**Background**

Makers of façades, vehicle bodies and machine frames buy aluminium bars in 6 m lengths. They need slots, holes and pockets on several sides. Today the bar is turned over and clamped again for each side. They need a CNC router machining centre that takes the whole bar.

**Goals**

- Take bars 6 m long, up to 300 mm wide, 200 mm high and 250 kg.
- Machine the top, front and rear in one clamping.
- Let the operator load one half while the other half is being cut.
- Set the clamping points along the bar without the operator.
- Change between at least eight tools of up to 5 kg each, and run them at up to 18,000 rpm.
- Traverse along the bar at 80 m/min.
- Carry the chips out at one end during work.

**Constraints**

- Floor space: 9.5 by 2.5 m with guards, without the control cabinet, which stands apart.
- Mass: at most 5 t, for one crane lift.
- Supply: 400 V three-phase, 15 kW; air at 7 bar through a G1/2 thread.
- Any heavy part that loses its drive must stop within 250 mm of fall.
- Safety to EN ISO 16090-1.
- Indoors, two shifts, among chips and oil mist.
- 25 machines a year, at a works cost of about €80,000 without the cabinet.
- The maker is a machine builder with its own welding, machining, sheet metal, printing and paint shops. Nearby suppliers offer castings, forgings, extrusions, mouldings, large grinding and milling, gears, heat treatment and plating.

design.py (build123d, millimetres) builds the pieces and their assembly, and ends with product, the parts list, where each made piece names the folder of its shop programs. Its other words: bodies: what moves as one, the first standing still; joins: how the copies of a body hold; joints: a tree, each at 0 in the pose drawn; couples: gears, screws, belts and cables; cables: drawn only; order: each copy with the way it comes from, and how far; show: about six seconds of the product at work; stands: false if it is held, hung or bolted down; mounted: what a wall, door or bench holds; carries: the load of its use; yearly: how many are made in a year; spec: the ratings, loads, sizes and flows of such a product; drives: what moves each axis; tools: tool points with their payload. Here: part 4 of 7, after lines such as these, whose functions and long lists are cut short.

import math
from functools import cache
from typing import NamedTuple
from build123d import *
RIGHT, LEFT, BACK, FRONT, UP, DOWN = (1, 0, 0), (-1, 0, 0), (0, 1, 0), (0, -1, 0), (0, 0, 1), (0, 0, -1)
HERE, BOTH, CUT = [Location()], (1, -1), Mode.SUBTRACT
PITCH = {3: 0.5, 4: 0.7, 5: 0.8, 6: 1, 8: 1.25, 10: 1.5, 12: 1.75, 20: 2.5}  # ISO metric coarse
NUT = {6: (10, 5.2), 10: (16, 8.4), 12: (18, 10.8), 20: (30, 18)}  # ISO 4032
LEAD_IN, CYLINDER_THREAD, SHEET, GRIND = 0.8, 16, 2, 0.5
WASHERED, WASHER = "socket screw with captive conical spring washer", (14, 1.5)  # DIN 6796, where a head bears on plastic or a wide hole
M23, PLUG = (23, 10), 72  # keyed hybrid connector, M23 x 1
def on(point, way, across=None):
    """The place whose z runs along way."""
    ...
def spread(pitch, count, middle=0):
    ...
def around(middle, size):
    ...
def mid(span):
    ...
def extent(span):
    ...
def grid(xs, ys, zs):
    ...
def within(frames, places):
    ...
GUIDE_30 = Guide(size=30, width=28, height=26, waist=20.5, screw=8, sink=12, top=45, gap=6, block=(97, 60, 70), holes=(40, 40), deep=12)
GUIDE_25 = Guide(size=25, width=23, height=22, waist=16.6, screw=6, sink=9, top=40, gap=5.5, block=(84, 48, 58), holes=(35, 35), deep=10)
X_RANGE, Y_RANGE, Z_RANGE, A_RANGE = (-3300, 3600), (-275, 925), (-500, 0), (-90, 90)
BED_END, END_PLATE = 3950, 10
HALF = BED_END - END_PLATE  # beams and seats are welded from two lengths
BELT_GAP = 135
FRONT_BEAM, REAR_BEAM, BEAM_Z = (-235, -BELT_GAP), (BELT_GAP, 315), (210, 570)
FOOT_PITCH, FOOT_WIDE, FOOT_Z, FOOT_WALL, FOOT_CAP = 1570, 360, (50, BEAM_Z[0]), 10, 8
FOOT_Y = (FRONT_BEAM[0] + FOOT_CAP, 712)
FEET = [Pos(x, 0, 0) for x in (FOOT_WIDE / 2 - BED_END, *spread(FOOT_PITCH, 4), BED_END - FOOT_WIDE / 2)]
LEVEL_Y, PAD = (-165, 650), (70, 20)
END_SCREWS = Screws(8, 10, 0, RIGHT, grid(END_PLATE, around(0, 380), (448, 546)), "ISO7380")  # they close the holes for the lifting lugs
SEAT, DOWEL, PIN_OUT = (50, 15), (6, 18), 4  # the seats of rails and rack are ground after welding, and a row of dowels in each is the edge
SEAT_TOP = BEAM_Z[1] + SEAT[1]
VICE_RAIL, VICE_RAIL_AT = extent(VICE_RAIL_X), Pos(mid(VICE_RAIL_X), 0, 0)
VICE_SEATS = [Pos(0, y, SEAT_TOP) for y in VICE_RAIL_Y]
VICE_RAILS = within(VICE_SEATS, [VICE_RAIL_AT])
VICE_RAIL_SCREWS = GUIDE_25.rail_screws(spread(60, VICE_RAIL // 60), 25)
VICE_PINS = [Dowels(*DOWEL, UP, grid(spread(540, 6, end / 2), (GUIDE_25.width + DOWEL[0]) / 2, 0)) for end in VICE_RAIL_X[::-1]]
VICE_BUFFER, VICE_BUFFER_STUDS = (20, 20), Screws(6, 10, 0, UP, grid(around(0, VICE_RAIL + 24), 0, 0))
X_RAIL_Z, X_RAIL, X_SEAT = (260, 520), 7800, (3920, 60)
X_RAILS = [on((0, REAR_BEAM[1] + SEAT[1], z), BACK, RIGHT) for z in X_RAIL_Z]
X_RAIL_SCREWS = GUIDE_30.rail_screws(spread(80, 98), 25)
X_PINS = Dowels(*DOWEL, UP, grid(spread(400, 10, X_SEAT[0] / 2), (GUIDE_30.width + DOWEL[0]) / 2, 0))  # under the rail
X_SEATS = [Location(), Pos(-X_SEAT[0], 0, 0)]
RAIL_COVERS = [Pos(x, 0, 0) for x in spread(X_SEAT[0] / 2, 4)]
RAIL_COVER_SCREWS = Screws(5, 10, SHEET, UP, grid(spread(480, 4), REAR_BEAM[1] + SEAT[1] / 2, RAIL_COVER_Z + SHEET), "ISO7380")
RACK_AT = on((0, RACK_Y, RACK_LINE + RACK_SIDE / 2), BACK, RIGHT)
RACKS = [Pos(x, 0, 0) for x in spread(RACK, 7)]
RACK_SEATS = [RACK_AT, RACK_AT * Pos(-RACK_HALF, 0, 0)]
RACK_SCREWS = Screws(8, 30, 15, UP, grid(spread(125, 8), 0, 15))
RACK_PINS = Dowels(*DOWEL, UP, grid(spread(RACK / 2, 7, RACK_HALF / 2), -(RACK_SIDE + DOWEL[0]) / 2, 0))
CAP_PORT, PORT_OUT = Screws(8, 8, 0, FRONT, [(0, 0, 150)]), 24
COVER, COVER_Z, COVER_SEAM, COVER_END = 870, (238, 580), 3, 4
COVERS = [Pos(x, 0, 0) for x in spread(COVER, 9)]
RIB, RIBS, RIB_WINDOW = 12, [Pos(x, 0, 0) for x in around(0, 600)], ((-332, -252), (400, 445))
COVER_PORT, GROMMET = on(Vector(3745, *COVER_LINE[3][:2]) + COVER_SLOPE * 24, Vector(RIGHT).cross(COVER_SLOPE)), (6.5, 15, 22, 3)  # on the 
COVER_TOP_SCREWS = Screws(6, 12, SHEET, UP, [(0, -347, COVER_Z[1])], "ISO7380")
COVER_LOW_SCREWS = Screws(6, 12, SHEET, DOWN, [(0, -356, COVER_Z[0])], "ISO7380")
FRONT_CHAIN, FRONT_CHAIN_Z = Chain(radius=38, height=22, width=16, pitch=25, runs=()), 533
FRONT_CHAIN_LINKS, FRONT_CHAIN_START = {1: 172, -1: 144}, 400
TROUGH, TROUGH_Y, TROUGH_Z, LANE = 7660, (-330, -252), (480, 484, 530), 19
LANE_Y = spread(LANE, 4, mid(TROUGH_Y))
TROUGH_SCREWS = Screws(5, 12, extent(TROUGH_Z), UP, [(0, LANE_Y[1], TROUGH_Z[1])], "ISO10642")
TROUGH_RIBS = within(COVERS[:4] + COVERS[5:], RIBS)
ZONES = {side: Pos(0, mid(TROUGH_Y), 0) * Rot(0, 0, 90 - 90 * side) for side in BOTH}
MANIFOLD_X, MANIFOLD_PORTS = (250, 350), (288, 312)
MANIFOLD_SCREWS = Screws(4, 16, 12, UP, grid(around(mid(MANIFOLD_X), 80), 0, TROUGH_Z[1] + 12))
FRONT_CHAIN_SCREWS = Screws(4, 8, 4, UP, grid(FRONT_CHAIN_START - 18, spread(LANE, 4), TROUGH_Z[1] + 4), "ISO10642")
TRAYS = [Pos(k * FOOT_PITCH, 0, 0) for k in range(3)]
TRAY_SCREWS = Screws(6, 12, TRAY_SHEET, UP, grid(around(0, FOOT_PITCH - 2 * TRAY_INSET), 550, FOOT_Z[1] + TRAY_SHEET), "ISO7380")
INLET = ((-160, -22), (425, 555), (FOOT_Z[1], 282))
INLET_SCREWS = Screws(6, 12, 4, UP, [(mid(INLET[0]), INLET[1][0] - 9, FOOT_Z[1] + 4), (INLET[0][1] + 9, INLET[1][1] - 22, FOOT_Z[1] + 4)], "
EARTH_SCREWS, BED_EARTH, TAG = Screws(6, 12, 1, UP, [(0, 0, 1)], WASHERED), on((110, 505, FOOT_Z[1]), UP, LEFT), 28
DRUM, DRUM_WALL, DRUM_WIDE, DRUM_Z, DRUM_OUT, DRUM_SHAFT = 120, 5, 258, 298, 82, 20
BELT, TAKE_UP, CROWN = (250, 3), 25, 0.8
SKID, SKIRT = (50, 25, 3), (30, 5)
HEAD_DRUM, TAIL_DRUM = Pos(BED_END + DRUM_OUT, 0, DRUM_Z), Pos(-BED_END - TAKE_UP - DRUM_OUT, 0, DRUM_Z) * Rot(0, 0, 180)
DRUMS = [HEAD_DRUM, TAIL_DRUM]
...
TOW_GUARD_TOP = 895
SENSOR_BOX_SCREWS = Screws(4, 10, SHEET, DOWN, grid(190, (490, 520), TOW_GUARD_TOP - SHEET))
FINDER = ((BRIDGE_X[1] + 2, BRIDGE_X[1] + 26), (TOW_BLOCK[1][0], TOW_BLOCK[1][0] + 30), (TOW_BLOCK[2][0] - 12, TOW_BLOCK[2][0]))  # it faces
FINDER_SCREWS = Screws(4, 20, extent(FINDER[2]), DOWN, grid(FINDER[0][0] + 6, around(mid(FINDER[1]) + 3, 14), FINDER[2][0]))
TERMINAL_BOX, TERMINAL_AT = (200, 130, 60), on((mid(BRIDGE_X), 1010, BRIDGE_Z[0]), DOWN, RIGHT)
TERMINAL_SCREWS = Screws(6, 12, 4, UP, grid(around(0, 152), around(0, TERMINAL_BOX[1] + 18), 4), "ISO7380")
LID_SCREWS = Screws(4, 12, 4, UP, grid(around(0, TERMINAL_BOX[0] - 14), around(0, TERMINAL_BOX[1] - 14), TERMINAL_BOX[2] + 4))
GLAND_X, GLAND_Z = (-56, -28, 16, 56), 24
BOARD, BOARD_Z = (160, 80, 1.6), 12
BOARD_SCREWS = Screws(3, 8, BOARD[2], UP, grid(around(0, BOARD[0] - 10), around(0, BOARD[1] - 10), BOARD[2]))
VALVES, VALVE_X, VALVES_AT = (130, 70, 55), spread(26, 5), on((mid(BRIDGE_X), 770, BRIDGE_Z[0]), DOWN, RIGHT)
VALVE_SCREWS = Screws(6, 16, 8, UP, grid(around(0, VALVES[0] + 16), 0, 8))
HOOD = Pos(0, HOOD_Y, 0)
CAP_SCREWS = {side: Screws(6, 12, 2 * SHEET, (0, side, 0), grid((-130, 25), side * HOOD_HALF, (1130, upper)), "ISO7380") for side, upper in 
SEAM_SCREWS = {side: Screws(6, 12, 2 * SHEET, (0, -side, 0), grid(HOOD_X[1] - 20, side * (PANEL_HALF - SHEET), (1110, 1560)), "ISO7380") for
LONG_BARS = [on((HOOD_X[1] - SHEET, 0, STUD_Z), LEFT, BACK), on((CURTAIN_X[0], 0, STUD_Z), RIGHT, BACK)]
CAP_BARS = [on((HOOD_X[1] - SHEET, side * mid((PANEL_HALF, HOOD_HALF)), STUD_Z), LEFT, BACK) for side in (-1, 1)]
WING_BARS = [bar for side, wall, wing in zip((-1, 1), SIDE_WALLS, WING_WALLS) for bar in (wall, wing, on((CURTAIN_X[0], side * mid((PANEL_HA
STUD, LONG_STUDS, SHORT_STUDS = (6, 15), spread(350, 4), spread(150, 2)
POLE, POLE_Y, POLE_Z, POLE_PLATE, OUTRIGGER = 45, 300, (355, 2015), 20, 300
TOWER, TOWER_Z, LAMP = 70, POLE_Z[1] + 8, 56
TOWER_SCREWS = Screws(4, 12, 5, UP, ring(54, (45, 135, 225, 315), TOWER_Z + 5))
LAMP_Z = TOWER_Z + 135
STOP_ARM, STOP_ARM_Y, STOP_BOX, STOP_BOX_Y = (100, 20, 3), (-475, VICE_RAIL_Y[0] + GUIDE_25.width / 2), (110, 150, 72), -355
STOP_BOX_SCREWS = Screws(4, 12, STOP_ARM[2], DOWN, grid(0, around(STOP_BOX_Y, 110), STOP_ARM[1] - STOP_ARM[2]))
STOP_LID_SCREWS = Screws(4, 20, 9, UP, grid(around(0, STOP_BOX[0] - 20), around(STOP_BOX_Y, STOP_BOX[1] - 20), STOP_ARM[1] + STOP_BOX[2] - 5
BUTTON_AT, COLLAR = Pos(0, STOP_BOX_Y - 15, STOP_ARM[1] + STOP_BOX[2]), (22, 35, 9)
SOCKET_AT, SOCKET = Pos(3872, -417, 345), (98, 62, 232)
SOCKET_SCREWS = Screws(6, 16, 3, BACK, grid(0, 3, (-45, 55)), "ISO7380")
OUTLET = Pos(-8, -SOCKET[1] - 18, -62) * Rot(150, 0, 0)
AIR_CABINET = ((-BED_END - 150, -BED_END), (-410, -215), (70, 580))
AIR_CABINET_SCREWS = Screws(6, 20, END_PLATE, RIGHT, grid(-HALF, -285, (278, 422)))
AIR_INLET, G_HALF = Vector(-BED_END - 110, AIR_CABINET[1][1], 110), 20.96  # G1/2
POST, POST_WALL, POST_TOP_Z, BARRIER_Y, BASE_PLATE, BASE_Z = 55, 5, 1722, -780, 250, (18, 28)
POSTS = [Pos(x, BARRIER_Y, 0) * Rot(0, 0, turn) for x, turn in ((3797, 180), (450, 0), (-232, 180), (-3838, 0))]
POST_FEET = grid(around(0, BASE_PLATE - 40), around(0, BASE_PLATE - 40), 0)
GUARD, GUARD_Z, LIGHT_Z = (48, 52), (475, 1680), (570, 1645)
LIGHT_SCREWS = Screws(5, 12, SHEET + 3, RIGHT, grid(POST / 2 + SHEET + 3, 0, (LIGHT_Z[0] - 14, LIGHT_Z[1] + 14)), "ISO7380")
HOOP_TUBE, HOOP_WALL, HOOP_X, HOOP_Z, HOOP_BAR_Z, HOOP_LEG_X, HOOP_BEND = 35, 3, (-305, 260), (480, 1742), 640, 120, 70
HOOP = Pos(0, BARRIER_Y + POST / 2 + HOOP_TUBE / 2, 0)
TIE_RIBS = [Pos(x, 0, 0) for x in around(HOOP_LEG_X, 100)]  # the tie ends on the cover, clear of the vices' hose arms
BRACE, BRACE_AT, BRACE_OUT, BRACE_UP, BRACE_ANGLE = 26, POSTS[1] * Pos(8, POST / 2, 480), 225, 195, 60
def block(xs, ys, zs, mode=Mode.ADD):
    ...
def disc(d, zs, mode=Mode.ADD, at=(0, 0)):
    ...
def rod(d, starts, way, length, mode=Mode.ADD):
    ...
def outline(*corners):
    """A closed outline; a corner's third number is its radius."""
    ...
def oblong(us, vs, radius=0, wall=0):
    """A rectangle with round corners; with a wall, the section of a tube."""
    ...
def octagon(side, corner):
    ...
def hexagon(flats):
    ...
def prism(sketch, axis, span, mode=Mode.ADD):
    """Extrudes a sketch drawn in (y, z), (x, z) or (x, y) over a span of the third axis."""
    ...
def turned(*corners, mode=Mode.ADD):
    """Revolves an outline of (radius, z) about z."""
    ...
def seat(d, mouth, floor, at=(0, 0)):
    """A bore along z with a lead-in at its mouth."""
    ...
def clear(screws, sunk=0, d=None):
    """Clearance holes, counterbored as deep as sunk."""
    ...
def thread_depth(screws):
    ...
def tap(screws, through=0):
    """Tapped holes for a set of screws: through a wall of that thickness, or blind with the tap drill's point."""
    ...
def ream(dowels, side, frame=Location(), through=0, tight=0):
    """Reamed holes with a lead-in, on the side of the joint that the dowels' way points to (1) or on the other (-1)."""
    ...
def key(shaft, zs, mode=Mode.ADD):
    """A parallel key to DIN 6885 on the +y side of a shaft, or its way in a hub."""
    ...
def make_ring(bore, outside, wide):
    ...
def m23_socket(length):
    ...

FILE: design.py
def make_z_encoder_shaft():
    with BuildPart() as shaft:
        disc(ENCODER_SHAFT[1], (0, ENCODER_END))
        disc(ENCODER_RING[0], (ENCODER_END - ENCODER_RING[1], ENCODER_END))  # the clamp ring's slit and screw are left off
        disc(ENCODER_SHAFT[0], (0, ENCODER_END), CUT)
    return shaft.part


def make_y_coupling():
    low, high = COUPLING_Z
    with BuildPart() as coupling:
        disc(55, COUPLING_Z)
        with Locations(grid(0, 0, spread(5, 5, mid(COUPLING_Z) - 1))):
            add(make_ring(44, 56, 2), mode=CUT)
        disc(Y_SERVO.shaft, (low, mid(COUPLING_Z)), CUT)
        disc(Y_SCREW.end[0], (mid(COUPLING_Z), high), CUT)
    return coupling.part


def pulley_radius(teeth):
    return teeth * BELT_PITCH / 2 / math.pi - 0.57


def pulley(teeth, bore, grubs=None):
    r = pulley_radius(teeth)
    with BuildPart() as wheel:
        with BuildSketch():
            Circle(r)
            with PolarLocations(r - 0.6, teeth):
                Circle(1.55, mode=CUT)
        extrude(amount=8.5, both=True)
        for side in BOTH:
            disc(2 * r + 7, (side * 8.5, side * 10))
        if grubs:
            disc(bore + 16, (-20, -10))
            key(bore, (-20, 10), CUT)
            tap(grubs, grubs.length + 2)
        disc(bore, (-20, 10), CUT)
    return wheel.part


def make_z_pulley():
    return pulley(Z_TEETH[0], Z_SCREW.end[0], Z_GRUBS)


def make_z_motor_pulley():
    return pulley(Z_TEETH[1], Z_SERVO.shaft, Z_GRUBS)


def make_a_motor_pulley():
    return pulley(A_TEETH[1], A_SERVO.shaft, A_GRUBS)


def make_a_reducer_pulley():
    with BuildPart() as wheel:
        add(pulley(A_TEETH[0], WAVE_BORE))
        clear(A_PULLEY_SCREWS.at(Pos(0, 0, -A_PULLEY_Z)))
    return wheel.part


def belt_loop(first, second, centres, thick, wide):
    """A belt round two wheels of these radii, at the origin and along x."""
    lean = (first - second) / centres
    u, v = lean, math.sqrt(1 - lean ** 2)
    with BuildPart() as belt:
        with BuildSketch():
            for a, b, mode in ((first + thick, second + thick, Mode.ADD), (first, second, CUT)):
                with BuildLine():
                    ThreePointArc((a * u, a * v), (-a, 0), (a * u, -a * v))
                    ThreePointArc((centres + b * u, -b * v), (centres + b, 0), (centres + b * u, b * v))
                    for side in BOTH:
                        Line((a * u, side * a * v), (centres + b * u, side * b * v))
                make_face(mode=mode)
        extrude(amount=wide / 2, both=True)
    return belt.part


def make_z_belt():  # the belts' teeth are left off
    return belt_loop(*map(pulley_radius, Z_TEETH[::-1]), Z_CENTRES, 1.7, BELT_WIDE)


def make_a_belt():
    return belt_loop(*map(pulley_radius, A_TEETH), A_CENTRES, 1.7, BELT_WIDE)


def make_chip_belt():
    return belt_loop(DRUM / 2, DRUM / 2, HEAD_DRUM.position.X - TAIL_DRUM.position.X, BELT[1], BELT[0])


def make_a_reducer():
    with BuildPart() as case:
        disc(WAVE_BODY, (WAVE_IN + 7, WAVE_OUT - 1))
        chamfer(case.edges().filter_by(GeomType.CIRCLE), LEAD_IN)
        disc(WAVE_FLANGE[0], (0, WAVE_FLANGE[1]))
        disc(WAVE_OUTPUT + 0.2, (2, WAVE_OUT), CUT)  # crossed roller bearing
        disc(WAVE_SHAFT + 0.2, (WAVE_IN, 2), CUT)
        clear(WAVE_SCREWS)
    return case.part


def make_a_reducer_output():
    with BuildPart() as flange:
        disc(WAVE_OUTPUT, (2.1, WAVE_OUT))
        seat(WAVE_PILOT[0], WAVE_OUT, WAVE_OUT - WAVE_PILOT[1] - 0.5)
        disc(WAVE_SHAFT + 0.9, (2, WAVE_OUT), CUT)
        tap(CRADLE_SCREWS)
    return flange.part


def make_a_reducer_input():
    with BuildPart() as shaft:
        disc(WAVE_SHAFT, (WAVE_IN, WAVE_OUT - WAVE_PILOT[1] - 1))
        disc(64, (WAVE_IN, WAVE_IN + 6.9))
        disc(WAVE_BORE, (WAVE_IN, WAVE_OUT), CUT)
        tap(A_PULLEY_SCREWS, 6.5)
    return shaft.part


def make_spindle_motor():
    half = SPINDLE_SIDE / 2
    with BuildPart() as case:
        prism(octagon(SPINDLE_SIDE, 10), "Z", (-120, 150))
        turned((0, -120), (48, -120), (48, -150), (40, 12 - NOSE), (0, 12 - NOSE))
        for side in BOTH:
            rod(7, [(0, side * 45, -140)], (0, -0.25 * side, -1), 34)  # mist nozzles
        prism(oblong(around(0, 104), around(0, 104), 20), "Z", (150, 222))  # release cylinder and fan
        with Locations(grid(spread(12, 7), 0, 222)):
            Box(5, 64, 6, mode=CUT)
        with Locations(grid(-half, spread(14, 6), 15)):  # cooling ribs
            Box(8, 6, 240, mode=CUT)
        prism(oblong(around(0, 164), around(0, 170), 6), "X", (half - SPINDLE_SCREWS.grip, half))
        disc(55.1, (-NOSE, 130.5), CUT)
        disc(67, (-80.5, 90.5), CUT)
        rod(SLEEVE_BORE, [(half, 0, 0)], LEFT, LEAD_POCKET, CUT)
        clear(SPINDLE_SCREWS)
        ream(SPINDLE_DOWELS, 1)
        with BuildSketch(Plane(on(SPINDLE_DOWELS.spots[1], LEFT, BACK))):  # one dowel finds a hole, the other a slot
            SlotCenterToCenter(3, SPINDLE_DOWELS.d)
        extrude(amount=SPINDLE_DOWELS.length / 2 + 0.5, mode=CUT)
    return case.part


def make_spindle_shaft():
    with BuildPart() as shaft:
        disc(55, (-NOSE, 130))
        disc(66, (-80, 90))
        turned((0, -NOSE), *[(r, z - NOSE) for r, z in TAPER], (TAPER[1][0], 76 - NOSE), (0, 76 - NOSE), mode=CUT)
    return shaft.part


def make_tool_holder():
    root, (upper, lower) = GROOVE[0] / 2, FLANGE_Z
    floor, rim = around(GROOVE_Z, GROOVE[1]), around(GROOVE_Z, GROOVE[1] + 2 * (25 - root) * GROOVE_FLANK)
    with BuildPart() as holder:
        turned((0, -TOOL), (5, -TOOL), (5, -62), (17, -62), (21, -58), (21, -38), (16, -38), (16, lower), (25, lower), (25, rim[0]), (root, floor[0]), (root, floor[1]), (25, rim[1]), (25, upper),
               (TAPER[0][0], upper), *TAPER, (4.5, TAPER[1][1]), (4.5, 64), (6.5, 66), (6.5, 71.8), (0, 71.8))
    return holder.part


def make_magazine_drive():
    top = RISER[2]
    with BuildPart() as case:
        disc(RISER[0], (top, top + INDEXER_SCREWS.grip))
        disc(90, (top - 25, DISC_Z[0] - 8))
        prism(octagon(60, 8), "Z", (top - 145, top - 25))
        add(INDEXER_SOCKET * m23_socket(8))
        disc(63.2, (DISC_Z[0] - 40.1, DISC_Z[0]), CUT)
        clear(INDEXER_SCREWS)
    return case.part


def make_magazine_flange():
    with BuildPart() as flange:
        disc(63, (DISC_Z[0] - 40, DISC_Z[0]))
        disc(31.5, (DISC_Z[0], DISC_Z[0] + 6))
        tap(DISC_SCREWS)
    return flange.part


def make_conveyor_gear_motor():
    worm, lug = (WORM_X, mid(GEAR_Y)), (-DRUM_OUT, TORQUE_SCREWS.grip - DRUM_OUT)
    with BuildPart() as case:
        rod(96, [(0, GEAR_Y[0], 0)], BACK, extent(GEAR_Y))
        disc(58, (-82, 45), at=worm)
        disc(80, (42, 56), at=worm)
        with BuildSketch(Plane.XY.offset(56)):
            with Locations(worm):
                Circle(47)
                with PolarLocations(50, 20):
                    Rectangle(12, 4)
        extrude(amount=108)
        disc(112, (164, 225), at=worm)
        fillet(case.edges().group_by(Axis.Z)[-1], 10)
        prism(oblong(around(WORM_X, 72), (75, 150), 8), "Y", (worm[1] + 40, worm[1] + 92))  # terminal box
        block(lug, (215, 280), (-62, -38))  # torque arm
        block((lug[0], -20), (215, 240), (-50, -30))
        rod(35.2, [(0, GEAR_Y[0], 0)], BACK, extent(GEAR_Y), CUT)
        rod(70.2, [(0, worm[1] - 10.1, 0)], BACK, 20.2, CUT)
        clear(TORQUE_SCREWS)
    return case.part


def make_conveyor_worm_wheel():
    with BuildPart() as wheel:
        rod(35, [(0, GEAR_Y[0], 0)], BACK, extent(GEAR_Y))
        rod(70, [(0, mid(GEAR_Y) - 10, 0)], BACK, 20)
        rod(DRUM_SHAFT, [(0, GEAR_Y[0], 0)], BACK, extent(GEAR_Y), CUT)
        block(around(0, DRUM_KEY[0]), GEAR_Y, (0, KEY_FLOOR + DRUM_KEY[0] + 0.3), CUT)
    return wheel.part


def make_drum_bearing():
    with BuildPart() as housing:
        prism(outline((-75, 0, 12), (0, -34, 30), (75, 0, 12), (0, 34, 30)), "Z", (0, DRUM_FLANGE))
        block(around(0, 112), around(0, 70), (0, DRUM_FLANGE), Mode.INTERSECT)
        disc(58, (0, 25.5))
        disc(28.4, (0, 25.5), CUT)
        disc(40.2, (7.9, 22.1), CUT)
        clear(DRUM_BEARING_SCREWS, d=12)
    return housing.part


def make_drum_bearing_insert():
    with BuildPart() as insert:
        disc(28.2, (2.3, 34))
        disc(40, (8, 22))
        disc(DRUM_SHAFT, (0, 34), CUT)
        tap(DRUM_GRUBS, 8)
    return insert.part


def cylinder_body(c):
    half = around(0, c.side)
    with BuildPart() as body:
        prism(oblong(half, half, 6), "Z", (-c.length, 0))
        with Locations((0, 0, -c.length / 2)), PolarLocations(c.side / 2, 4):  # sensor grooves
            Box(6, 6, c.length, mode=CUT)
        disc(c.bore, (-32 - c.stroke, -20), CUT)
        disc(c.rod + 0.1, (-20, 0), CUT)
        tap(c.screws(0, 0), CYLINDER_THREAD)
    return body.part


def cylinder_rod(c):
    piston = c.out - c.stroke - 20
    with BuildPart() as piston_rod:
        disc(c.bore - 0.1, (piston - 12, piston))
        disc(c.rod, (piston, c.reach))
        disc(c.rod_screw, (c.reach - CYLINDER_THREAD, c.reach), CUT)
    return piston_rod.part


def make_vice_cylinder():
    return cylinder_body(JAW_CYLINDER)


def make_vice_piston():
    return cylinder_rod(JAW_CYLINDER)


def make_stop_cylinder():
    return cylinder_body(STOP_CYLINDER)


def make_stop_piston():
    return cylinder_rod(STOP_CYLINDER)


def make_tow_cylinder():
    return cylinder_body(TOW_CYLINDER)


def make_tow_piston():
    return cylinder_rod(TOW_CYLINDER)


def make_vice_lock():
    with BuildPart() as lock:
        block(LOCK_X, around(LOCK_Y, LOCK_WIDE), (SEAT_TOP + 8, VICE_Z - LOCK_PLATE))
        block(LOCK_X, around(LOCK_Y, GUIDE_25.width + 2), (SEAT_TOP, SEAT_TOP + GUIDE_25.height + 2), CUT)  # its shoes close on the rail's flanks
        tap(LOCK_SCREWS, 8)
    return lock.part


def make_vice_valve():
    with BuildPart() as valve:
        prism(oblong(BASE_X, VICE_VALVE_Y, 4), "Z", VICE_VALVE_Z)
        tap(VICE_VALVE_SCREWS)
    return valve.part


def make_clamping_lever():
    with BuildPart() as lever:
        turned((0, -LEVER_STUD.length), (2, -LEVER_STUD.length), (4, 2 - LEVER_STUD.length), (4, 3), (9, 3), (8, 24), (0, 24))
        prism(outline((0, 12), (108, 18, 2), (108, 25, 2), (0, 23)), "Y", around(0, 9))
    return lever.part


# Chains, boxes, lamps and air

def chain_band(c, high):
    inner = c.radius - high / 2
    with BuildSketch() as band:
        Circle(inner + high)
        Circle(inner, mode=CUT)
        Rectangle(2 * c.radius, 4 * c.radius, align=(Align.MAX, Align.CENTER), mode=CUT)
        for side, run in zip(BOTH, c.runs):
            with Locations((-run / 2, side * c.radius)):
                Rectangle(run, high)
    return band.sketch


def cable_chain(c, screws, tongue):
    count = round(math.pi * c.radius / c.pitch)
    joints = [Pos(-k * c.pitch, side * c.radius) for side, run in zip(BOTH, c.runs) for k in range(1, round(run / c.pitch))]
    joints += [Rot(0, 0, -180 * k / count) * Pos(0, c.radius) for k in range(count + 1)]
    with BuildPart() as chain:
        with BuildSketch():
            add(chain_band(c, c.height))
            with Locations(joints):
                Rectangle(5, c.height + 4, mode=CUT)
        extrude(amount=c.width / 2, both=True)
        prism(chain_band(c, c.height - 6), "Z", around(0, c.width - 6))
        block(*tongue, around(0, c.width))  # end bracket
        prism(chain_band(c._replace(runs=[run + 6 for run in c.runs]), c.height - 12), "Z", around(0, c.width - 12), CUT)
        clear(screws)
    return chain.part


def make_x_chain():
    x, y, _ = X_CHAIN_SCREWS.spots[0]
    return cable_chain(X_CHAIN, X_CHAIN_SCREWS, ((x - 15, x + 70), (y - 5, y)))


def make_y_chain():
    x, y, _ = Y_CHAIN_SCREWS.spots[0]
    return cable_chain(Y_CHAIN, Y_CHAIN_SCREWS, ((x - 15, x + 40), (y - 5, y)))


def make_z_chain():
    x, y, _ = Z_CHAIN_SCREWS.spots[0]
    return cable_chain(Z_CHAIN, Z_CHAIN_SCREWS, ((x - 5, x), (Z_CHAIN.radius - Z_CHAIN.height / 2, y + 10)))


def front_chain(k):
    """The chain of a vice as it stands, and its place."""
    side = VICE_SIDES[k]
    end = side * (VICE_X[k] + mid(HOSE_SLOT)) + 28
    bow = round((FRONT_CHAIN_LINKS[side] * FRONT_CHAIN.pitch - math.pi * FRONT_CHAIN.radius + FRONT_CHAIN_START + end) / 2)
    return FRONT_CHAIN._replace(runs=(bow - end, bow - FRONT_CHAIN_START)), ZONES[side] * on((bow, FRONT_CHAIN_SCREWS.spots[k % len(LANE_Y)][1], FRONT_CHAIN_Z), FRONT, RIGHT)


def make_front_chain(k):
    (c, place), top = front_chain(k), FRONT_CHAIN.radius + FRONT_CHAIN.height / 2
    joints = [(dx - n * c.pitch, top - dy) for n in range(1, int(c.runs[0] // c.pitch)) for dx, dy in ((4, -1), (0, 3), (-4, -1))]
    with BuildPart() as chain:
        with BuildSketch():
            add(chain_band(c, c.height))
            add(outline((0, top + 2), *joints, (-c.runs[0], top + 2)), mode=CUT)
        extrude(amount=c.width / 2, both=True)
        prism(chain_band(c, c.height - 8), "Z", around(0, c.width - 6), CUT)
        block((-c.runs[1] - 28, -c.runs[1]), (-top, FRONT_CHAIN_SCREWS.grip - top), around(0, c.width))  # end bracket
        clear(FRONT_CHAIN_SCREWS.at(place.inverse() * ZONES[VICE_SIDES[k]]))
    return chain.part

def make_chain_trough():
    low, floor, top = TROUGH_Z
    with BuildPart() as trough:
        block(around(0, TROUGH), TROUGH_Y, (low, top))
        for y in LANE_Y:
            block(around(0, TROUGH), around(y, LANE - 2), (floor, top), CUT)
        with Locations(grid(spread(COVER / 2, 17), LANE_Y, floor)):  # slots let the chips out
            Box(20, LANE - 2, 2 * (floor - low), mode=CUT)
        for side in BOTH:
            prism(oblong(around(side * mid(MANIFOLD_X), extent(MANIFOLD_X) + 30), around(mid(TROUGH_Y), 3 * LANE), LANE), "Z", (floor, top), CUT)
            disc(48, (low, floor), CUT, (side * mid(MANIFOLD_X), mid(TROUGH_Y)))
        clear(TROUGH_SCREWS.at(*TROUGH_RIBS))
        for screws in (MANIFOLD_SCREWS, FRONT_CHAIN_SCREWS):
            tap(screws.at(*ZONES.values()), floor - low)
    return trough.part


def make_vice_manifold():
    with BuildPart() as manifold:
        prism(oblong(MANIFOLD_X, around(0, extent(TROUGH_Y) - 6), 3), "Z", (TROUGH_Z[1], TROUGH_Z[1] + FRONT_CHAIN.height))
        clear(MANIFOLD_SCREWS, sunk=FRONT_CHAIN.height)
    return manifold.part


def make_grommet():
    bore, neck, rim, lip = GROMMET
    with BuildPart() as grommet:
        disc(neck, (-SHEET, 0))
        for zs in ((0, lip), (-SHEET - lip, -SHEET)):
            disc(rim, zs)
        disc(bore, (-SHEET - lip, lip), CUT)
    return grommet.part


def make_cable_cleat():
    length, wide, high = CLEAT
    with BuildPart() as cleat:
        prism(oblong(around(0, length), around(0, wide), 4), "Z", (0, high))
        prism(oblong(around(0, length - 42), around(CABLE_X - BRIDGE_X[1], 14), 3), "Y", around(0, wide), CUT)
        clear(CLEAT_SCREWS)
    return cleat.part


def make_loop_clamp():  # its two halves are drawn shut, as one piece
    length, wide, high = LOOP_CLAMP
    with BuildPart() as clamp:
        prism(oblong(around(0, length), around(0, wide), 4), "Z", (0, high))
        rod(LOOP_BORE, [(0, -wide / 2, high / 2)], BACK, wide, CUT)
        clear(LOOP_CLAMP_SCREWS)
        tap(LOOP_CLAMP_SCREWS, high / 2)
    return clamp.part


def make_cable_entry():
    (length, wide, high), (gland, socket, *unions) = ENTRY, ENTRY_PORTS
    with BuildPart() as frame:
        prism(oblong(around(0, length), around(0, wide), 8), "Z", (0, high))
        add(socket * m23_socket(30))
        for d, port in zip((12, *ENTRY_HOSES), (gland, *unions)):
            disc(d + 8, (0, port.position.Z), at=(port.position.X, 0))
            disc(d + 0.5, (0, port.position.Z), CUT, (port.position.X, 0))
        clear(ENTRY_SCREWS)
    return frame.part


def make_limit_gland():
    r = LIMIT_GLAND.d / 2
    with BuildPart() as gland:
        turned((0, -LIMIT_GLAND.length), (r, -LIMIT_GLAND.length), (r, 5.5), (8.35, 5.5), (8.35, 16), (r, 22), (0, 22))
        prism(hexagon(15), "Z", (0, 3.5))
        disc(6.5, (-LIMIT_GLAND.length, 22), CUT)
    return gland.part


def make_earth_tag():
    with BuildPart() as tag:
        prism(oblong((-7, 14), around(0, 14), 6), "Z", (0, EARTH_SCREWS.grip))
        rod(7, [(10, 0, 3.7)], RIGHT, TAG - 10)
        clear(EARTH_SCREWS)
    return tag.part


def make_connector_box():
    xs, ys, zs = INLET
    with BuildPart() as box:
        prism(oblong(xs, ys, 8), "Z", zs)
        for x, y, z in INLET_SCREWS.spots:
            block(around(x, 22), around(y, 22), (zs[0], z))
        for y in around(mid(ys), 60):  # heavy duty sockets for the cabinet's cables
            prism(oblong(around(y, 52), around(mid(zs), 40), 5), "X", (xs[0] - 28, xs[0]))
        clear(INLET_SCREWS)
    return box.part


def make_terminal_box():
    length, wide, high = TERMINAL_BOX
    with BuildPart() as box:
        prism(oblong(around(0, length), around(0, wide), 7), "Z", (0, high))
        prism(oblong(around(0, length), around(0, wide + 36), 7), "Z", (0, TERMINAL_SCREWS.grip))
        prism(oblong(around(0, length - 6), around(0, wide - 6), 4), "Z", (TERMINAL_SCREWS.grip, high), CUT)
        rod(12, [(x, y, 0) for x, y, _ in LID_SCREWS.spots], UP, high)
        rod(7, [(x, y, 0) for x, y, _ in BOARD_SCREWS.spots], UP, BOARD_Z)
        rod(16, grid(GLAND_X, wide / 2 - 3, GLAND_Z), BACK, 18)
        rod(10, grid(GLAND_X, wide / 2 - 3, GLAND_Z), BACK, 18, CUT)
        tap(LID_SCREWS)
        tap(BOARD_SCREWS.at(Pos(0, 0, BOARD_Z)))
        clear(TERMINAL_SCREWS)
    return box.part


def make_terminal_lid():
    length, wide, high = TERMINAL_BOX
    with BuildPart() as lid:
        prism(oblong(around(0, length), around(0, wide), 7), "Z", (high, high + LID_SCREWS.grip))
        clear(LID_SCREWS)
    return lid.part


def make_valve_terminal():
    length, wide, high = VALVES
    with BuildPart() as valves:
        block(around(0, length + 32), around(0, wide), (0, VALVE_SCREWS.grip))
        block(around(0, length), around(0, wide), (0, 30))
        with Locations(grid(VALVE_X, 0, high / 2)):
            Box(22, wide - 6, high)
        clear(VALVE_SCREWS)
    return valves.part


def make_x_limit_switch():
    (left, y, z), (right, _, _) = LIMIT_SCREWS.spots
    with BuildPart() as switch:
        block((left - 7, right + 7), (y, y + LIMIT_SCREWS.grip), (z - 6, z + 24))
        clear(LIMIT_SCREWS)
    return switch.part


def make_vice_finder():
    with BuildPart() as sensor:
        prism(oblong(*FINDER[:2], 2), "Z", FINDER[2])
        clear(FINDER_SCREWS)
    return sensor.part


def make_sensor_box():
    (x, near, _), (_, far, _) = SENSOR_BOX_SCREWS.spots
    with BuildPart() as box:
        prism(oblong((x - 12, x + 24), (near - 10, far + 10), 3), "Z", (TOW_GUARD_TOP, TOW_GUARD_TOP + 20))
        tap(SENSOR_BOX_SCREWS)
    return box.part


def make_junction_box():
    xs, ys, (_, top) = TRUNK
    with BuildPart() as box:
        prism(oblong(around(mid(xs), 80), (top, top + 66), 6), "Y", around(mid(ys), 44))
        prism(oblong((mid(xs) + 6, xs[1] - 5), (ys[0] + SHEET, ys[1] - SHEET - 0.5)), "Z", (top - 24, top))
        tap(JUNCTION_SCREWS)
    return box.part


def make_mist_tank():
    r, high = TANK[0] / 2, TANK[1]
    with BuildPart() as tank:
        turned((0, 0), (r - 4, 0), (r - 4, high - 12), (r, high - 12), (r, high, 3), (0, high))
        tap(TANK_SCREWS)
    return tank.part


def make_grease_pump():
    wide, deep, high = GREASE_PUMP
    with BuildPart() as pump:
        prism(oblong(around(0, wide + 40), (0, 90), 6), "Y", (0, PUMP_SCREWS.grip))
        prism(oblong(around(0, wide), (0, deep), 10), "Z", (0, 90))
        disc(90, (90, high), at=(0, deep / 2 + 2))
        clear(PUMP_SCREWS)
    return pump.part


def make_grease_distributor():
    with BuildPart() as distributor:
        prism(oblong(around(0, GREASER[0]), around(0, GREASER[1]), 2), "Z", (0, GREASER[2]))
        clear(GREASER_SCREWS)
    return distributor.part


def make_tower_foot():
    z = TOWER_Z
    with BuildPart() as foot:
        turned((8, z), (TOWER / 2, z), (TOWER / 2, z + 5), (21, z + 5), (14, z + 42), (14, z + 68), (8, z + 68))
        clear(TOWER_SCREWS)
    return foot.part


def make_tower_base():
    with BuildPart() as base:
        disc(TOWER, (TOWER_Z + 68, LAMP_Z))
        chamfer(base.edges().sort_by(Axis.Z)[0], 3)
    return base.part


@cache
def make_lamp():
    with BuildPart() as lamp:
        disc(TOWER, (0, 12))
        disc(TOWER - 3, (12, LAMP))
    return lamp.part


def make_tower_cap():
    with BuildPart() as cap:
        turned((0, 0), (TOWER / 2, 0), (TOWER / 2, 16, 4), (0, 16))
    return cap.part


def make_cable_tie():
    with BuildPart() as tie:
        prism(oblong(around(0, POLE + 3), around(0, POLE + 3), 8.5, 1.5), "Z", around(0, 4.8))
        block(around(0, 8), (POLE / 2 + 1, POLE / 2 + 6), around(0, 7))
    return tie.part


def make_emergency_stop_box():
    (wide, deep, high), low = STOP_BOX, STOP_ARM[1]
    corners = [(x, y, low) for x, y, _ in STOP_LID_SCREWS.spots]
    with BuildPart() as box:
        prism(oblong(around(0, wide - 6), around(STOP_BOX_Y, deep - 6), 8), "Z", (low, low + high - 14))
        rod(18, corners, UP, high - 14)  # corner ribs
        prism(oblong(around(0, wide), around(STOP_BOX_Y, deep), 10), "Z", (low + high - 14, low + high))
        fillet(box.edges().group_by(Axis.Z)[-1], 3)
        add(BUTTON_AT * make_ring(*COLLAR))
        clear(STOP_LID_SCREWS, sunk=5)
        tap(STOP_LID_SCREWS)
        tap(STOP_BOX_SCREWS)
    return box.part


def make_emergency_stop_button():
    with BuildPart() as button:
        turned((0, 0), (COLLAR[0] / 2, 0), (COLLAR[0] / 2, COLLAR[2]), (19, COLLAR[2]), (18, 42, 5), (0, 42))
    return button.part


def make_start_button():
    with BuildPart() as button:
        turned((0, 0), (15, 0), (14, 9), (11, 9), (11, 11), (0, 11))
    return button.part


def make_interlocked_socket():
    wide, deep, high = SOCKET
    with BuildPart() as socket:
        prism(outline((0, -high / 2), (0, high / 2), (-deep, high / 2, 22), (-deep, -high / 2, 8)), "X", around(0, wide))
        block(around(0, wide), (-deep, 2 - deep), around(84, 3), CUT)
        rod(56, [(0, -deep, 45)], BACK, 8, CUT)
        with Locations(Pos(0, -deep, 45) * Rot(0, 35, 0)):  # switch handle
            Box(50, 20, 12)
        rod(10, grid(around(0, 72), -deep, 68), BACK, 6, CUT)
        block(around(0, 52), (-deep, 1 - deep), around(-15, 9), CUT)  # recess for the rating plate
        with Locations((0, -22, high / 2 - 1)):  # knock-out
            add(make_ring(24, 28, 1), mode=CUT)
        for side in BOTH:  # seam of the lid
            block((side * (wide / 2 - 1), side * wide / 2), around(18 - deep, 1.5), around(0, high), CUT)
        with Locations(OUTLET * Pos(0, 31, 22) * Rot(-22, 0, 0)):  # flap, which lies on the plug
            Box(26, 9, 14)
            with Locations(Pos(0, 5.5, 38) * Rot(90, 0, 0)):
                Cylinder(36, 7)
        with Locations(OUTLET):  # IEC 60309, 16 A
            Cylinder(31, 60)
            disc(50, (0, 30), CUT)
        tap(SOCKET_SCREWS)
    return socket.part


def make_power_plug():
    with BuildPart() as plug:
        turned((0, 2), (25, 2), (25, 30), (36, 30), (36, 44), (27, 48), (24, 100), (17, 106), (15, 128), (0, 128))
    return plug.part


def make_spur_plug():
    r, stem = BRACE / 2, BRACE / 2 - HOOP_WALL + 0.3
    with BuildPart() as plug:
        turned((0, 0), (stem - 3, 0), (stem - 3, -12), (stem - 1, -12), (stem, -10), (stem, 0), (r, 0), (r, 3, 2), (0, 3))
    return plug.part


def make_air_cabinet():
    xs, ys, zs = AIR_CABINET
    with BuildPart() as cabinet:
        prism(oblong(xs, ys, 10), "Z", zs)
        prism(oblong(around(mid(ys), extent(ys) - 30), around(mid(zs), extent(zs) - 30), 6), "X", (xs[0] - 6, xs[0]))  # door
        rod(G_HALF, [AIR_INLET], FRONT, 16, CUT)
        tap(AIR_CABINET_SCREWS)
    return cabinet.part


def make_air_coupling():
    with BuildPart() as coupling:
        disc(CAP_PORT.d, (-CAP_PORT.length, 0))
        prism(hexagon(22), "Z", (0, 10))
        disc(22, (10, 42))
        disc(8, (PORT_OUT, 42), CUT)
    return coupling.part


def make_blow_gun():
    with BuildPart() as gun:
        prism(outline((-12, 0), (12, 0), (16, 85), (48, 100), (48, 114), (-14, 120, 6)), "Y", around(0, 20))
        rod(7, [(48, 0, 107)], RIGHT, 45)
        prism(outline((31, 112), (31, 132), (-30, 132), (-30, 126), (24, 126), (24, 112)), "Y", around(0, 8))  # hook
    return gun.part


def make_light_curtain():
    back = POST / 2 + SHEET
    with BuildPart() as bar:
        prism(oblong((back, back + 44), around(0, 32), 5), "Z", LIGHT_Z)
        block((back, back + 3), around(0, 20), (LIGHT_Z[0] - 25, LIGHT_Z[1] + 25))
        clear(LIGHT_SCREWS)
    return bar.part


# The parts list

class Item(NamedTuple):
    """A line of the parts list. With several bodies, the copies are shared out among them in turn."""
    bodies: object
    entry: dict
    places: list


STEEL, MILD, SHEET_STEEL, ALUMINIUM, ACETAL, STAINLESS = "structural steel S355", "mild steel S235", "steel DC01", "aluminium 6061-T6", "acetal (POM)", "stainless steel 304"
WHITE, GREY, HOOD_GREY, DARK, YELLOW, RAM_GREY = "#dfddd3 paint", "#80848a paint", "#727578 paint", "#3e4043 paint", "#e3b100 paint", "#77705f paint"
BRIGHT, ANODISED, BLACK, AMBER, PALE = "bright steel", "aluminium", "black plastic", "#94781c rubber", "#a99d6b rubber"


def made(bodies, material, finish, places=HERE, **more):
    return Item(bodies, {"material": material, "finish": finish, **more}, places)


def bought(bodies, name, material, finish, grams, places=HERE, threads=(), **more):
    return Item(bodies, {"bought": name, "material": material, "finish": finish, "grams": grams, **({"threads": list(threads)} if threads else {}), **more}, places)


def standard(bodies, name, places):
    return Item(bodies, {"bought": name}, places)


def screwed(bodies, screws, frames=HERE):
    name, places = f"{screws.kind} M{screws.d}x{screws.length}", screws.places(frames)
    return bought(bodies, name, "steel", "zinc steel", round(screws.d ** 2 * (screws.length + 18) / 165), places, thread(screws.d, 0, -screws.length, True)) if screws.kind == WASHERED else standard(bodies, name, places)


def pinned(bodies, dowels, places):
    return bought(bodies, f"hardened dowel pin ISO 8734 {dowels.d} x {dowels.length}", "bearing steel", "ground steel", round(dowels.d ** 2 * dowels.length / 162), places)


def thread(d, low, high, male, pitch=None):
    return [{"male": male, "d": d, "pitch": pitch or PITCH[d], "from": [0, 0, low], "to": [0, 0, high]}]


def tapped(screws, deep=None):
    ends = [(Vector(spot) - Vector(screws.way) * screws.grip, Vector(screws.way) * (deep or thread_depth(screws))) for spot in screws.spots]
    return [{"male": False, "d": screws.d, "pitch": PITCH[screws.d], "from": list(mouth), "to": list(mouth - depth)} for mouth, depth in ends]


def guide_name(g, length):
    return f"profile rail and carriage {g.size}, standard, {length} long, {({20: 17.8, 25: 26.5, 30: 38.7})[g.size]} kN"


def rails(bodies, g, length, places):
    return bought(bodies, guide_name(g, length), "bearing steel", "ground steel", round(length * {20: 2.21, 25: 3.21, 30: 4.47}[g.size]), places)


def blocks(bodies, g, length, places):
    return bought(bodies, guide_name(g, length), "bearing steel", "ground steel", {20: 300, 25: 510, 30: 880}[g.size], places, tapped(g.block_screws(0, 0), g.deep))


def cylinders(bodies, c, grams, places):
    return bought(bodies, f"compact air cylinder {c.bore} x {c.stroke}, 7 bar, with position sensors", "aluminium", ANODISED, grams, places, tapped(c.screws(0, 0), CYLINDER_THREAD))


def pistons(bodies, c, grams, places):
    return bought(bodies, f"compact air cylinder {c.bore} x {c.stroke}, 7 bar, with position sensors", "steel", BRIGHT, grams, places, thread(c.rod_screw, c.reach, c.reach - CYLINDER_THREAD, False))


def buffers(body, size, stud, places):
    return bought(body, f"rubber buffer {size[0]} x {size[1]}, M{stud.d}", "rubber", "black rubber", round(size[0] ** 2 * size[1] / 700), places, thread(stud.d, 0, -stud.length, True))


def end_buffers(s, frames):
    d, length, joules = s.buffer
    places = [place for stud in s.buffers() for place in stud.places(frames)]
    return bought("saddle", f"elastomer crash buffer {d} x {length}, M6, {joules} J", "TPE", "black rubber", round(d ** 2 * length / 900), places, thread(6, 0, -10, True))


def screw_threads(s):
    return thread(s.d, 0, s.thread, True, s.lead) + thread(s.journal, -s.pair - 15, -s.pair + 2, True, s.lock_nut[2])


def nut_threads(s):
    return thread(s.d, -s.flange[1], s.nut[1] - s.flange[1], False, s.lead)


def socket_thread(place):
    return [{"male": True, "d": M23[0], "pitch": 1, "from": list(place.position), "to": list((place * Pos(0, 0, M23[1])).position)}]


def along(frames, *zs):
    return within(frames, [Pos(0, 0, z) for z in zs])


def studs(bars, xs, z=0):
    return within([HOOD * bar for bar in bars], [Pos(x, 0, z) for x in xs])


def curtain_studs(z):
    return studs(LONG_BARS, LONG_STUDS, z) + studs(CAP_BARS + WING_BARS, SHORT_STUDS, z)


def cams(length, tracks):
    return [Pos(LIMIT_X + travel + side * (CAM_OVER - length / 2), 0, z) for travel, side, z in zip(X_RANGE, (-1, 1), tracks)]


X_MOTOR = "AC servo motor 130 flange, 3 kW, 7.2 N m, 4000 rpm, 400 V, with safe absolute encoder and 24 V brake 15 N m"
Y_MOTOR = "AC servo motor 100 flange, 1.5 kW, 4.8 N m, 3000 rpm, 400 V, with safe absolute encoder and 24 V brake 8 N m"
Z_MOTOR = "AC servo motor 80 flange, 1 kW, 3.2 N m, 5000 rpm, 400 V, with safe absolute encoder and 24 V brake 5 N m"
A_MOTOR = "AC servo motor 80 flange, 750 W, 2.4 N m, 3000 rpm, 400 V, with safe absolute encoder and 24 V brake 2.5 N m"
X_GEAR = "planetary reducer 115, 10 to 1, 150 N m, with clamping hub"
RACK_SET = "helical rack and pinion set, module 2, 30 teeth, hardened and ground"
Y_SET, Z_SET = "ball screw and nut 32 x 32, thread 1370 long, 23.7 kN", "ground ball screw and nut 25 x 10, thread 660 long, 29 kN"
Y_PAIR, Z_PAIR = "paired angular contact ball bearing 7205, 25 x 52 x 30", "paired angular contact ball bearing 7204, 20 x 47 x 28"
SCREW_ENCODER = "rotary encoder 40, hollow shaft 8 with clamp ring, 1024 pulses a turn, HTL, 24 V, 6000 rpm, IP65, with flying lead"
A_GEAR = "strain wave reducer size 40 with a centring bore 70 H7 in its output, 100 to 1, 265 N m, hollow shaft 46"
SPINDLE = "electrospindle motor 5.5 kW, 7.5 N m, 18000 rpm, 380 V, ISO 30 with drawbar clamp, fan, encoder, two mist nozzles and torsion-rated flying lead and PU hoses"
INDEXER = "servo gear motor 200 W, 400 V, planetary 50 to 1, 25 N m, with absolute encoder and brake"
WORM_MOTOR = "worm gear motor 0.12 kW, 230/400 V, 80 to 1, 34 N m, hollow shaft 20"
FLANGED_UNIT = "two-bolt flanged ball bearing with set screw, shaft 20, bolts 90 apart"
SIGNAL_TOWER = "signal tower 70, three lamps, 24 V 6 W"
STATION = "emergency stop station with start button, two channels, 24 V, IP65"
ENCLOSURE = "die-cast terminal box 200 x 130 x 64 with flanges, gasket and four cable glands, IP65"
VICE_BODIES, JAW_BODIES, SETTING_BODIES, LIFT_BODIES, LEVER_BODIES = ([f"{kind} {k + 1}" for k in range(len(VICES))] for kind in ("vice", "draw bar", "jaw setting", "jaw lift", "jaw lever"))
DRUM_BODIES, STOP_BODIES = ["head drum", "tail drum"], ["right stop", "left stop"]
ON_SADDLE, ON_HOOD, ON_X, ON_Y, ON_Z, ON_A = [SADDLE], [HOOD], [X_DRIVE], [Y_DRIVE], [SADDLE * Z_DRIVE], [SADDLE * A_DRIVE]
ON_SPINDLE, ON_Y_SERVO, ON_Z_SERVO, ON_A_SERVO = [SADDLE * SPINDLE_AT], [Y_DRIVE * Y_SERVO_AT], [SADDLE * Z_SERVO_AT], [SADDLE * A_DRIVE * A_SERVO_AT]
ON_ENCODER = within(ON_Z, [ENCODER_AT])
BED_HALVES, BED_ENDS = [Location(), Pos(-HALF, 0, 0)], [Pos(HALF, 0, 0), Pos(-BED_END, 0, 0)]
FRONT_CAPS = within(FEET, [Pos(0, FRONT_BEAM[0], 0)])
AIR_CAPS = [FRONT_CAPS.pop(4), FRONT_CAPS.pop(1)]
DRUM_BEARINGS = within(within(DRUMS, CHEEKS), [DRUM_BEARING])
EARTHS = [FEET[2] * BED_EARTH, GANTRY_EARTH]
FORKS_ON_DISC = within([MAGAZINE], FORKS)
POST_ANCHORS = within(POSTS, [Pos(spot) for spot in POST_FEET])
FENCE_KNEE = BRACE_AT * Pos(0, BRACE_OUT, 0)
SPUR = FENCE_KNEE * Rot(-BRACE_ANGLE, 0, 0) * Rot(0, 180, 0)
SPUR_END = Plane(SPUR * Pos(0, -BRACE_UP, 0) * Rot(90, 0, 0))
INLET_THREAD = {"male": False, "d": G_HALF, "pitch": 1.814, "from": list(AIR_INLET), "to": list(AIR_INLET - Vector(0, 16, 0))}
HOOP_STAND = [HOOP * Pos(HOOP_LEG_X, 0, 0)]
GREASERS = [X_GREASER_AT, SADDLE * SADDLE_GREASER_AT]
FRONT_CHAINS = [f"Front chain {letter}" for letter in "ABCDEFGH"]
PINNED_SEATS = {"Vice rail seat": (VICE_PINS[0], VICE_SEATS), "Left vice rail seat": (VICE_PINS[1], VICE_SEATS), "X rail seat": (X_PINS, within(X_RAILS, X_SEATS)), "Rack seat": (RACK_PINS, RACK_SEATS)}
RAIL_PINS = [(f"{name}-{k}", place * Pos(0, 0, PIN_OUT - DOWEL[1] / 2)) for name, (pins, frames) in PINNED_SEATS.items() for k, frame in enumerate(frames, 1) for place in pins.places([frame])]
ANCHOR_SETS = ((X_ANCHOR_SCREWS, X_ANCHORS), (Y_ANCHOR_SCREWS, [SADDLE * Y_ANCHOR_AT]), (Z_ANCHOR_SCREWS, [SADDLE]))
COVER_SCREWS = [(screws, place) for sets, frames in (((COVER_TOP_SCREWS, COVER_LOW_SCREWS), within(COVERS, RIBS)), ((*CAP_SCREWS.values(), *SEAM_SCREWS.values()), ON_HOOD))
                for screws in sets for place in screws.places(frames)]
MOTOR_SOCKETS = [*[place * servo.socket() for place, servo in zip([X_SERVO_AT] + ON_Y_SERVO + ON_Z_SERVO + ON_A_SERVO, (X_SERVO, Y_SERVO, Z_SERVO, A_SERVO))], SADDLE * ENTRY_AT * ENTRY_PORTS[1], MAGAZINE * INDEXER_SOCKET]
TROUGH_THREADS = [hole for screws in (MANIFOLD_SCREWS, FRONT_CHAIN_SCREWS) for hole in tapped(screws.at(*ZONES.values()), extent(TROUGH_Z))]

PARTS = {
    # Bed
    "Box foot": made("bed", STEEL, WHITE, FEET),
    "Foot pad": made("bed", STEEL, WHITE, within(FEET, [Pos(0, y, FOOT_Z[0] + FOOT_WALL) for y in LEVEL_Y])),
    "Foot cap": made("bed", STEEL, WHITE, FRONT_CAPS + within(FEET, [Pos(0, FOOT_Y[1], 0)])),
    "Air cap": made("bed", STEEL, WHITE, AIR_CAPS),
    "Front beam": made("bed", STEEL, WHITE, BED_HALVES),
    "Rear beam": made("bed", STEEL, WHITE, BED_HALVES),
    "Slider bed": made("bed", STEEL, WHITE, [Pos(x, 0, DRUM_Z + DRUM / 2 - 0.5) for x in spread(2610, 3)]),
    "Return skid": made("bed", STEEL, WHITE, FEET),
    "Chip skirt": made("bed", STEEL, WHITE, within([Pos(0, y, DRUM_Z + DRUM / 2 + BELT[1] + 2) for y in around(0, 2 * BELT_GAP - SKIRT[0])], BED_HALVES)),
    "Bed tie": made("bed", STEEL, WHITE, FEET[1:-1]),
    "Vice rail seat": made("bed", STEEL, "grey steel", VICE_SEATS),
    "Left vice rail seat": made("bed", STEEL, "grey steel", VICE_SEATS),
    "X rail seat": made("bed", STEEL, WHITE, within(X_RAILS, X_SEATS)),
    "Rack seat": made("bed", STEEL, WHITE, RACK_SEATS),
    "Rail dowel": pinned("bed", X_PINS, [place for _, place in RAIL_PINS]),
    "End shield": made("bed", STEEL, WHITE, BED_ENDS),
    "End plate": made("bed", STEEL, DARK, BED_ENDS),
    "End screw": screwed("bed", END_SCREWS, [BED_ENDS[0], Rot(0, 0, 180) * BED_ENDS[0]]),
    "Cover rib": made("bed", STEEL, WHITE, within(COVERS, RIBS) + TIE_RIBS),
    "Buffer lug": made("bed", STEEL, WHITE, X_BUFFERS),
    "Limit flag": made("bed", STEEL, WHITE, cams(SLOW_DOWN + CAM_OVER, LIMIT_Z[::-1])),
    "Zone cam": made("bed", STEEL, WHITE, cams(ZONE_CAM, LIMIT_Z)),
    "Stop deck": made("bed", STEEL, WHITE, STOPS),
    "Stop guide": made("bed", STEEL, WHITE, STOPS),

    "Levelling foot": bought("bed", "levelling foot 120 with anchor hole, M20 x 100, 40 kN", "steel", "blackened steel", 1500, within(FEET, [Pos(0, y, 0) for y in LEVEL_Y]), thread(20, 32, 100, True)),
    "Foot lock nut": standard("bed", "ISO4032 M20", within(FEET, [Pos(0, y, FOOT_Z[0] - NUT[20][1]) for y in LEVEL_Y])),
    "X rail": rails("bed", GUIDE_30, X_RAIL, X_RAILS),
    "X rail screw": screwed("bed", X_RAIL_SCREWS, X_RAILS),
    "X rail cover": made("bed", SHEET_STEEL, GREY, RAIL_COVERS),
    "Chip cover screw": standard([*4 * ["bed"], "gantry"], "ISO7380 M5x10", RAIL_COVER_SCREWS.places(RAIL_COVERS) + MAGAZINE_LID_SCREWS.places([MAGAZINE])),
    "Vice rail": rails("bed", GUIDE_25, VICE_RAIL, VICE_RAILS),
    "Vice rail screw": screwed("bed", VICE_RAIL_SCREWS, VICE_RAILS),
    "Vice buffer": buffers("bed", VICE_BUFFER, VICE_BUFFER_STUDS, VICE_BUFFER_STUDS.places(VICE_RAILS)),
    "X rack": bought("bed", RACK_SET, "steel C45", "blackened steel", 4100, within([RACK_AT], RACKS)),
    "Rack screw": screwed("bed", RACK_SCREWS, within([RACK_AT], RACKS)),
    "X buffer": bought("bed", "hydraulic safety shock absorber M45 x 1.5, stroke 48, 1360 J", "steel", "blackened steel", 1400, X_BUFFERS, thread(*ABSORBER, True, 1.5)),
    "Buffer nut": bought("bed", "slotted locking ring M45 x 1.5", "steel", "blackened steel", 70, along(X_BUFFERS, LUG_FROM - ABSORBER_NUT[1], LUG_FROM + PLATE), thread(ABSORBER[0], 0, ABSORBER_NUT[1], False, 1.5)),
    "Chain trough": bought("bed", "guide trough for four cable chains 16 wide, 7660 long", "aluminium", ANODISED, 15800, HERE, TROUGH_THREADS),
    "Trough screw": screwed("bed", TROUGH_SCREWS, TROUGH_RIBS),
    "Vice manifold": bought("bed", "air manifold with bus splitter, four ways, 24 V, 7 bar", "aluminium", ANODISED, 300, list(ZONES.values())),
    "Manifold screw": screwed("bed", MANIFOLD_SCREWS, ZONES.values()),
    **{name: bought("bed", f"cable chain 16 x 22, radius 38, {FRONT_CHAIN_LINKS[side]} links", "PA6-GF30", "#55524f plastic", 5 * FRONT_CHAIN_LINKS[side], [front_chain(k)[1]])
       for k, (name, side) in enumerate(zip(FRONT_CHAINS, VICE_SIDES))},
    "Front chain screw": screwed("bed", FRONT_CHAIN_SCREWS, ZONES.values()),
    "Front cover": made("bed", SHEET_STEEL, GREY, COVERS[:4] + COVERS[5:-1]),
    "Middle cover": made("bed", SHEET_STEEL, GREY),
    "Right cover": made("bed", SHEET_STEEL, GREY, COVERS[-1:]),
    "Cover grommet": bought("bed", "rubber grommet for a 15 hole in 2 sheet, bore 6.5", "rubber", "black rubber", 3, [COVER_PORT]),
    "Cover end": made("bed", SHEET_STEEL, DARK, [Pos(side * (len(COVERS) * COVER - COVER_SEAM + COVER_END) / 2, 0, 0) for side in (-1, 1)]),
    "Cover screw": standard([*3 * ["bed"], "gantry"], "ISO7380 M6x12", [place for _, place in COVER_SCREWS]),  # of the front cover, and of the hood's caps and seams
    "Chain tray": made("bed", SHEET_STEEL, GREY, TRAYS),
    "Tray screw": screwed("bed", TRAY_SCREWS, TRAYS),
    "X chain anchor": made("bed", SHEET_STEEL, "zinc steel", X_ANCHORS),
    "Chain anchor screw": standard(["bed", "saddle"], "ISO7380 M6x16", [place for screws, frames in ANCHOR_SETS for place in screws.places(frames)]),
    "Chain anchor nut": standard(["bed", "bed", "saddle"], "ISO4032 M6", [nut for screws, frames in ANCHOR_SETS[:2] for nut in along(screws.places(frames), -screws.grip - NUT[6][1])]),
    "Connector box": bought("bed", "connector box with two heavy duty sockets, 400 V 35 A, earth stud, air bulkhead and cable glands", "aluminium", GREY, 2200, FEET[2:3]),
    "Connector box screw": screwed("bed", INLET_SCREWS, FEET[2:3]),
    "Earth tag": bought(["bed", "gantry"], "ring terminal M6 for a 10 mm2 earth lead", "copper", "zinc steel", 5, EARTHS),
    "Earth screw": screwed(["bed", "gantry"], EARTH_SCREWS, EARTHS),
    # Chip conveyor
    "Head shaft": made("head drum", MILD, BRIGHT, [HEAD_DRUM]),
    "Tail shaft": made("tail drum", MILD, BRIGHT, [TAIL_DRUM]),
    "Drum shell": made(DRUM_BODIES, MILD, DARK, within(DRUMS, [Rot(90, 0, 0)])),
    "Drum disc": made(DRUM_BODIES, MILD, DARK, within(DRUMS, [Pos(0, y, 0) for y in around(0, DRUM_WIDE - 24)])),
    "Drum cheek": made("bed", MILD, DARK, within(DRUMS, CHEEKS)),
    "Drum bearing": bought("bed", FLANGED_UNIT, "cast iron", "grey steel", 330, DRUM_BEARINGS),
    "Drum bearing insert": bought(DRUM_BODIES, FLANGED_UNIT, "bearing steel", BRIGHT, 140, DRUM_BEARINGS, tapped(DRUM_GRUBS, 8)),
    "Drum bearing washer": standard("bed", "ISO7089 M10", along(DRUM_BEARING_SCREWS.places(DRUM_BEARINGS), -2)),
    "Drum bearing screw": screwed("bed", DRUM_BEARING_SCREWS, DRUM_BEARINGS),
    "Drum set screw": screwed(DRUM_BODIES, DRUM_GRUBS, DRUM_BEARINGS),
    "Cheek screw": screwed("bed", CHEEK_SCREWS, within([HEAD_DRUM], CHEEKS)),
    "Take up rod": screwed("bed", TAKE_UP_RODS, within([TAIL_DRUM], CHEEKS)),
    "Take up nut": standard("bed", "ISO4032 M10", along(CHEEK_SCREWS.places(within([TAIL_DRUM], CHEEKS)), -CHEEK - NUT[10][1])),
    "Take up lock nut": standard("bed", "ISO4032 M10", CHEEK_SCREWS.places(within([TAIL_DRUM], CHEEKS))),
    "Chip belt": bought("bed", "oil-proof flat conveyor belt 250 x 3, spliced in place", "rubber NBR", "#2c3a36 rubber", 14000, [on(TAIL_DRUM.position, BACK, RIGHT)], flexible=True),
    "Drum key": bought("head drum", "parallel key DIN 6885 A 6 x 6 x 40", "steel C45", BRIGHT, 11, [HEAD_DRUM * Pos(0, mid(GEAR_Y), KEY_FLOOR)]),
    "Conveyor gear motor": bought("bed", WORM_MOTOR, "aluminium", "#8b887a paint", 6200, [HEAD_DRUM]),
    "Conveyor worm wheel": bought("head drum", WORM_MOTOR, "steel", BRIGHT, 700, [HEAD_DRUM]),
    "Torque arm screw": screwed("bed", TORQUE_SCREWS, [HEAD_DRUM]),
    # End stops
    "End stop": made(STOP_BODIES, STEEL, "zinc steel", STOPS),
    "Stop lug": made(STOP_BODIES, STEEL, "zinc steel", STOPS),
    "Stop cylinder": cylinders("bed", STOP_CYLINDER, 480, within(STOPS, [STOP_CYLINDER_AT])),
    "Stop piston": pistons(STOP_BODIES, STOP_CYLINDER, 150, within(STOPS, [STOP_CYLINDER_AT])),
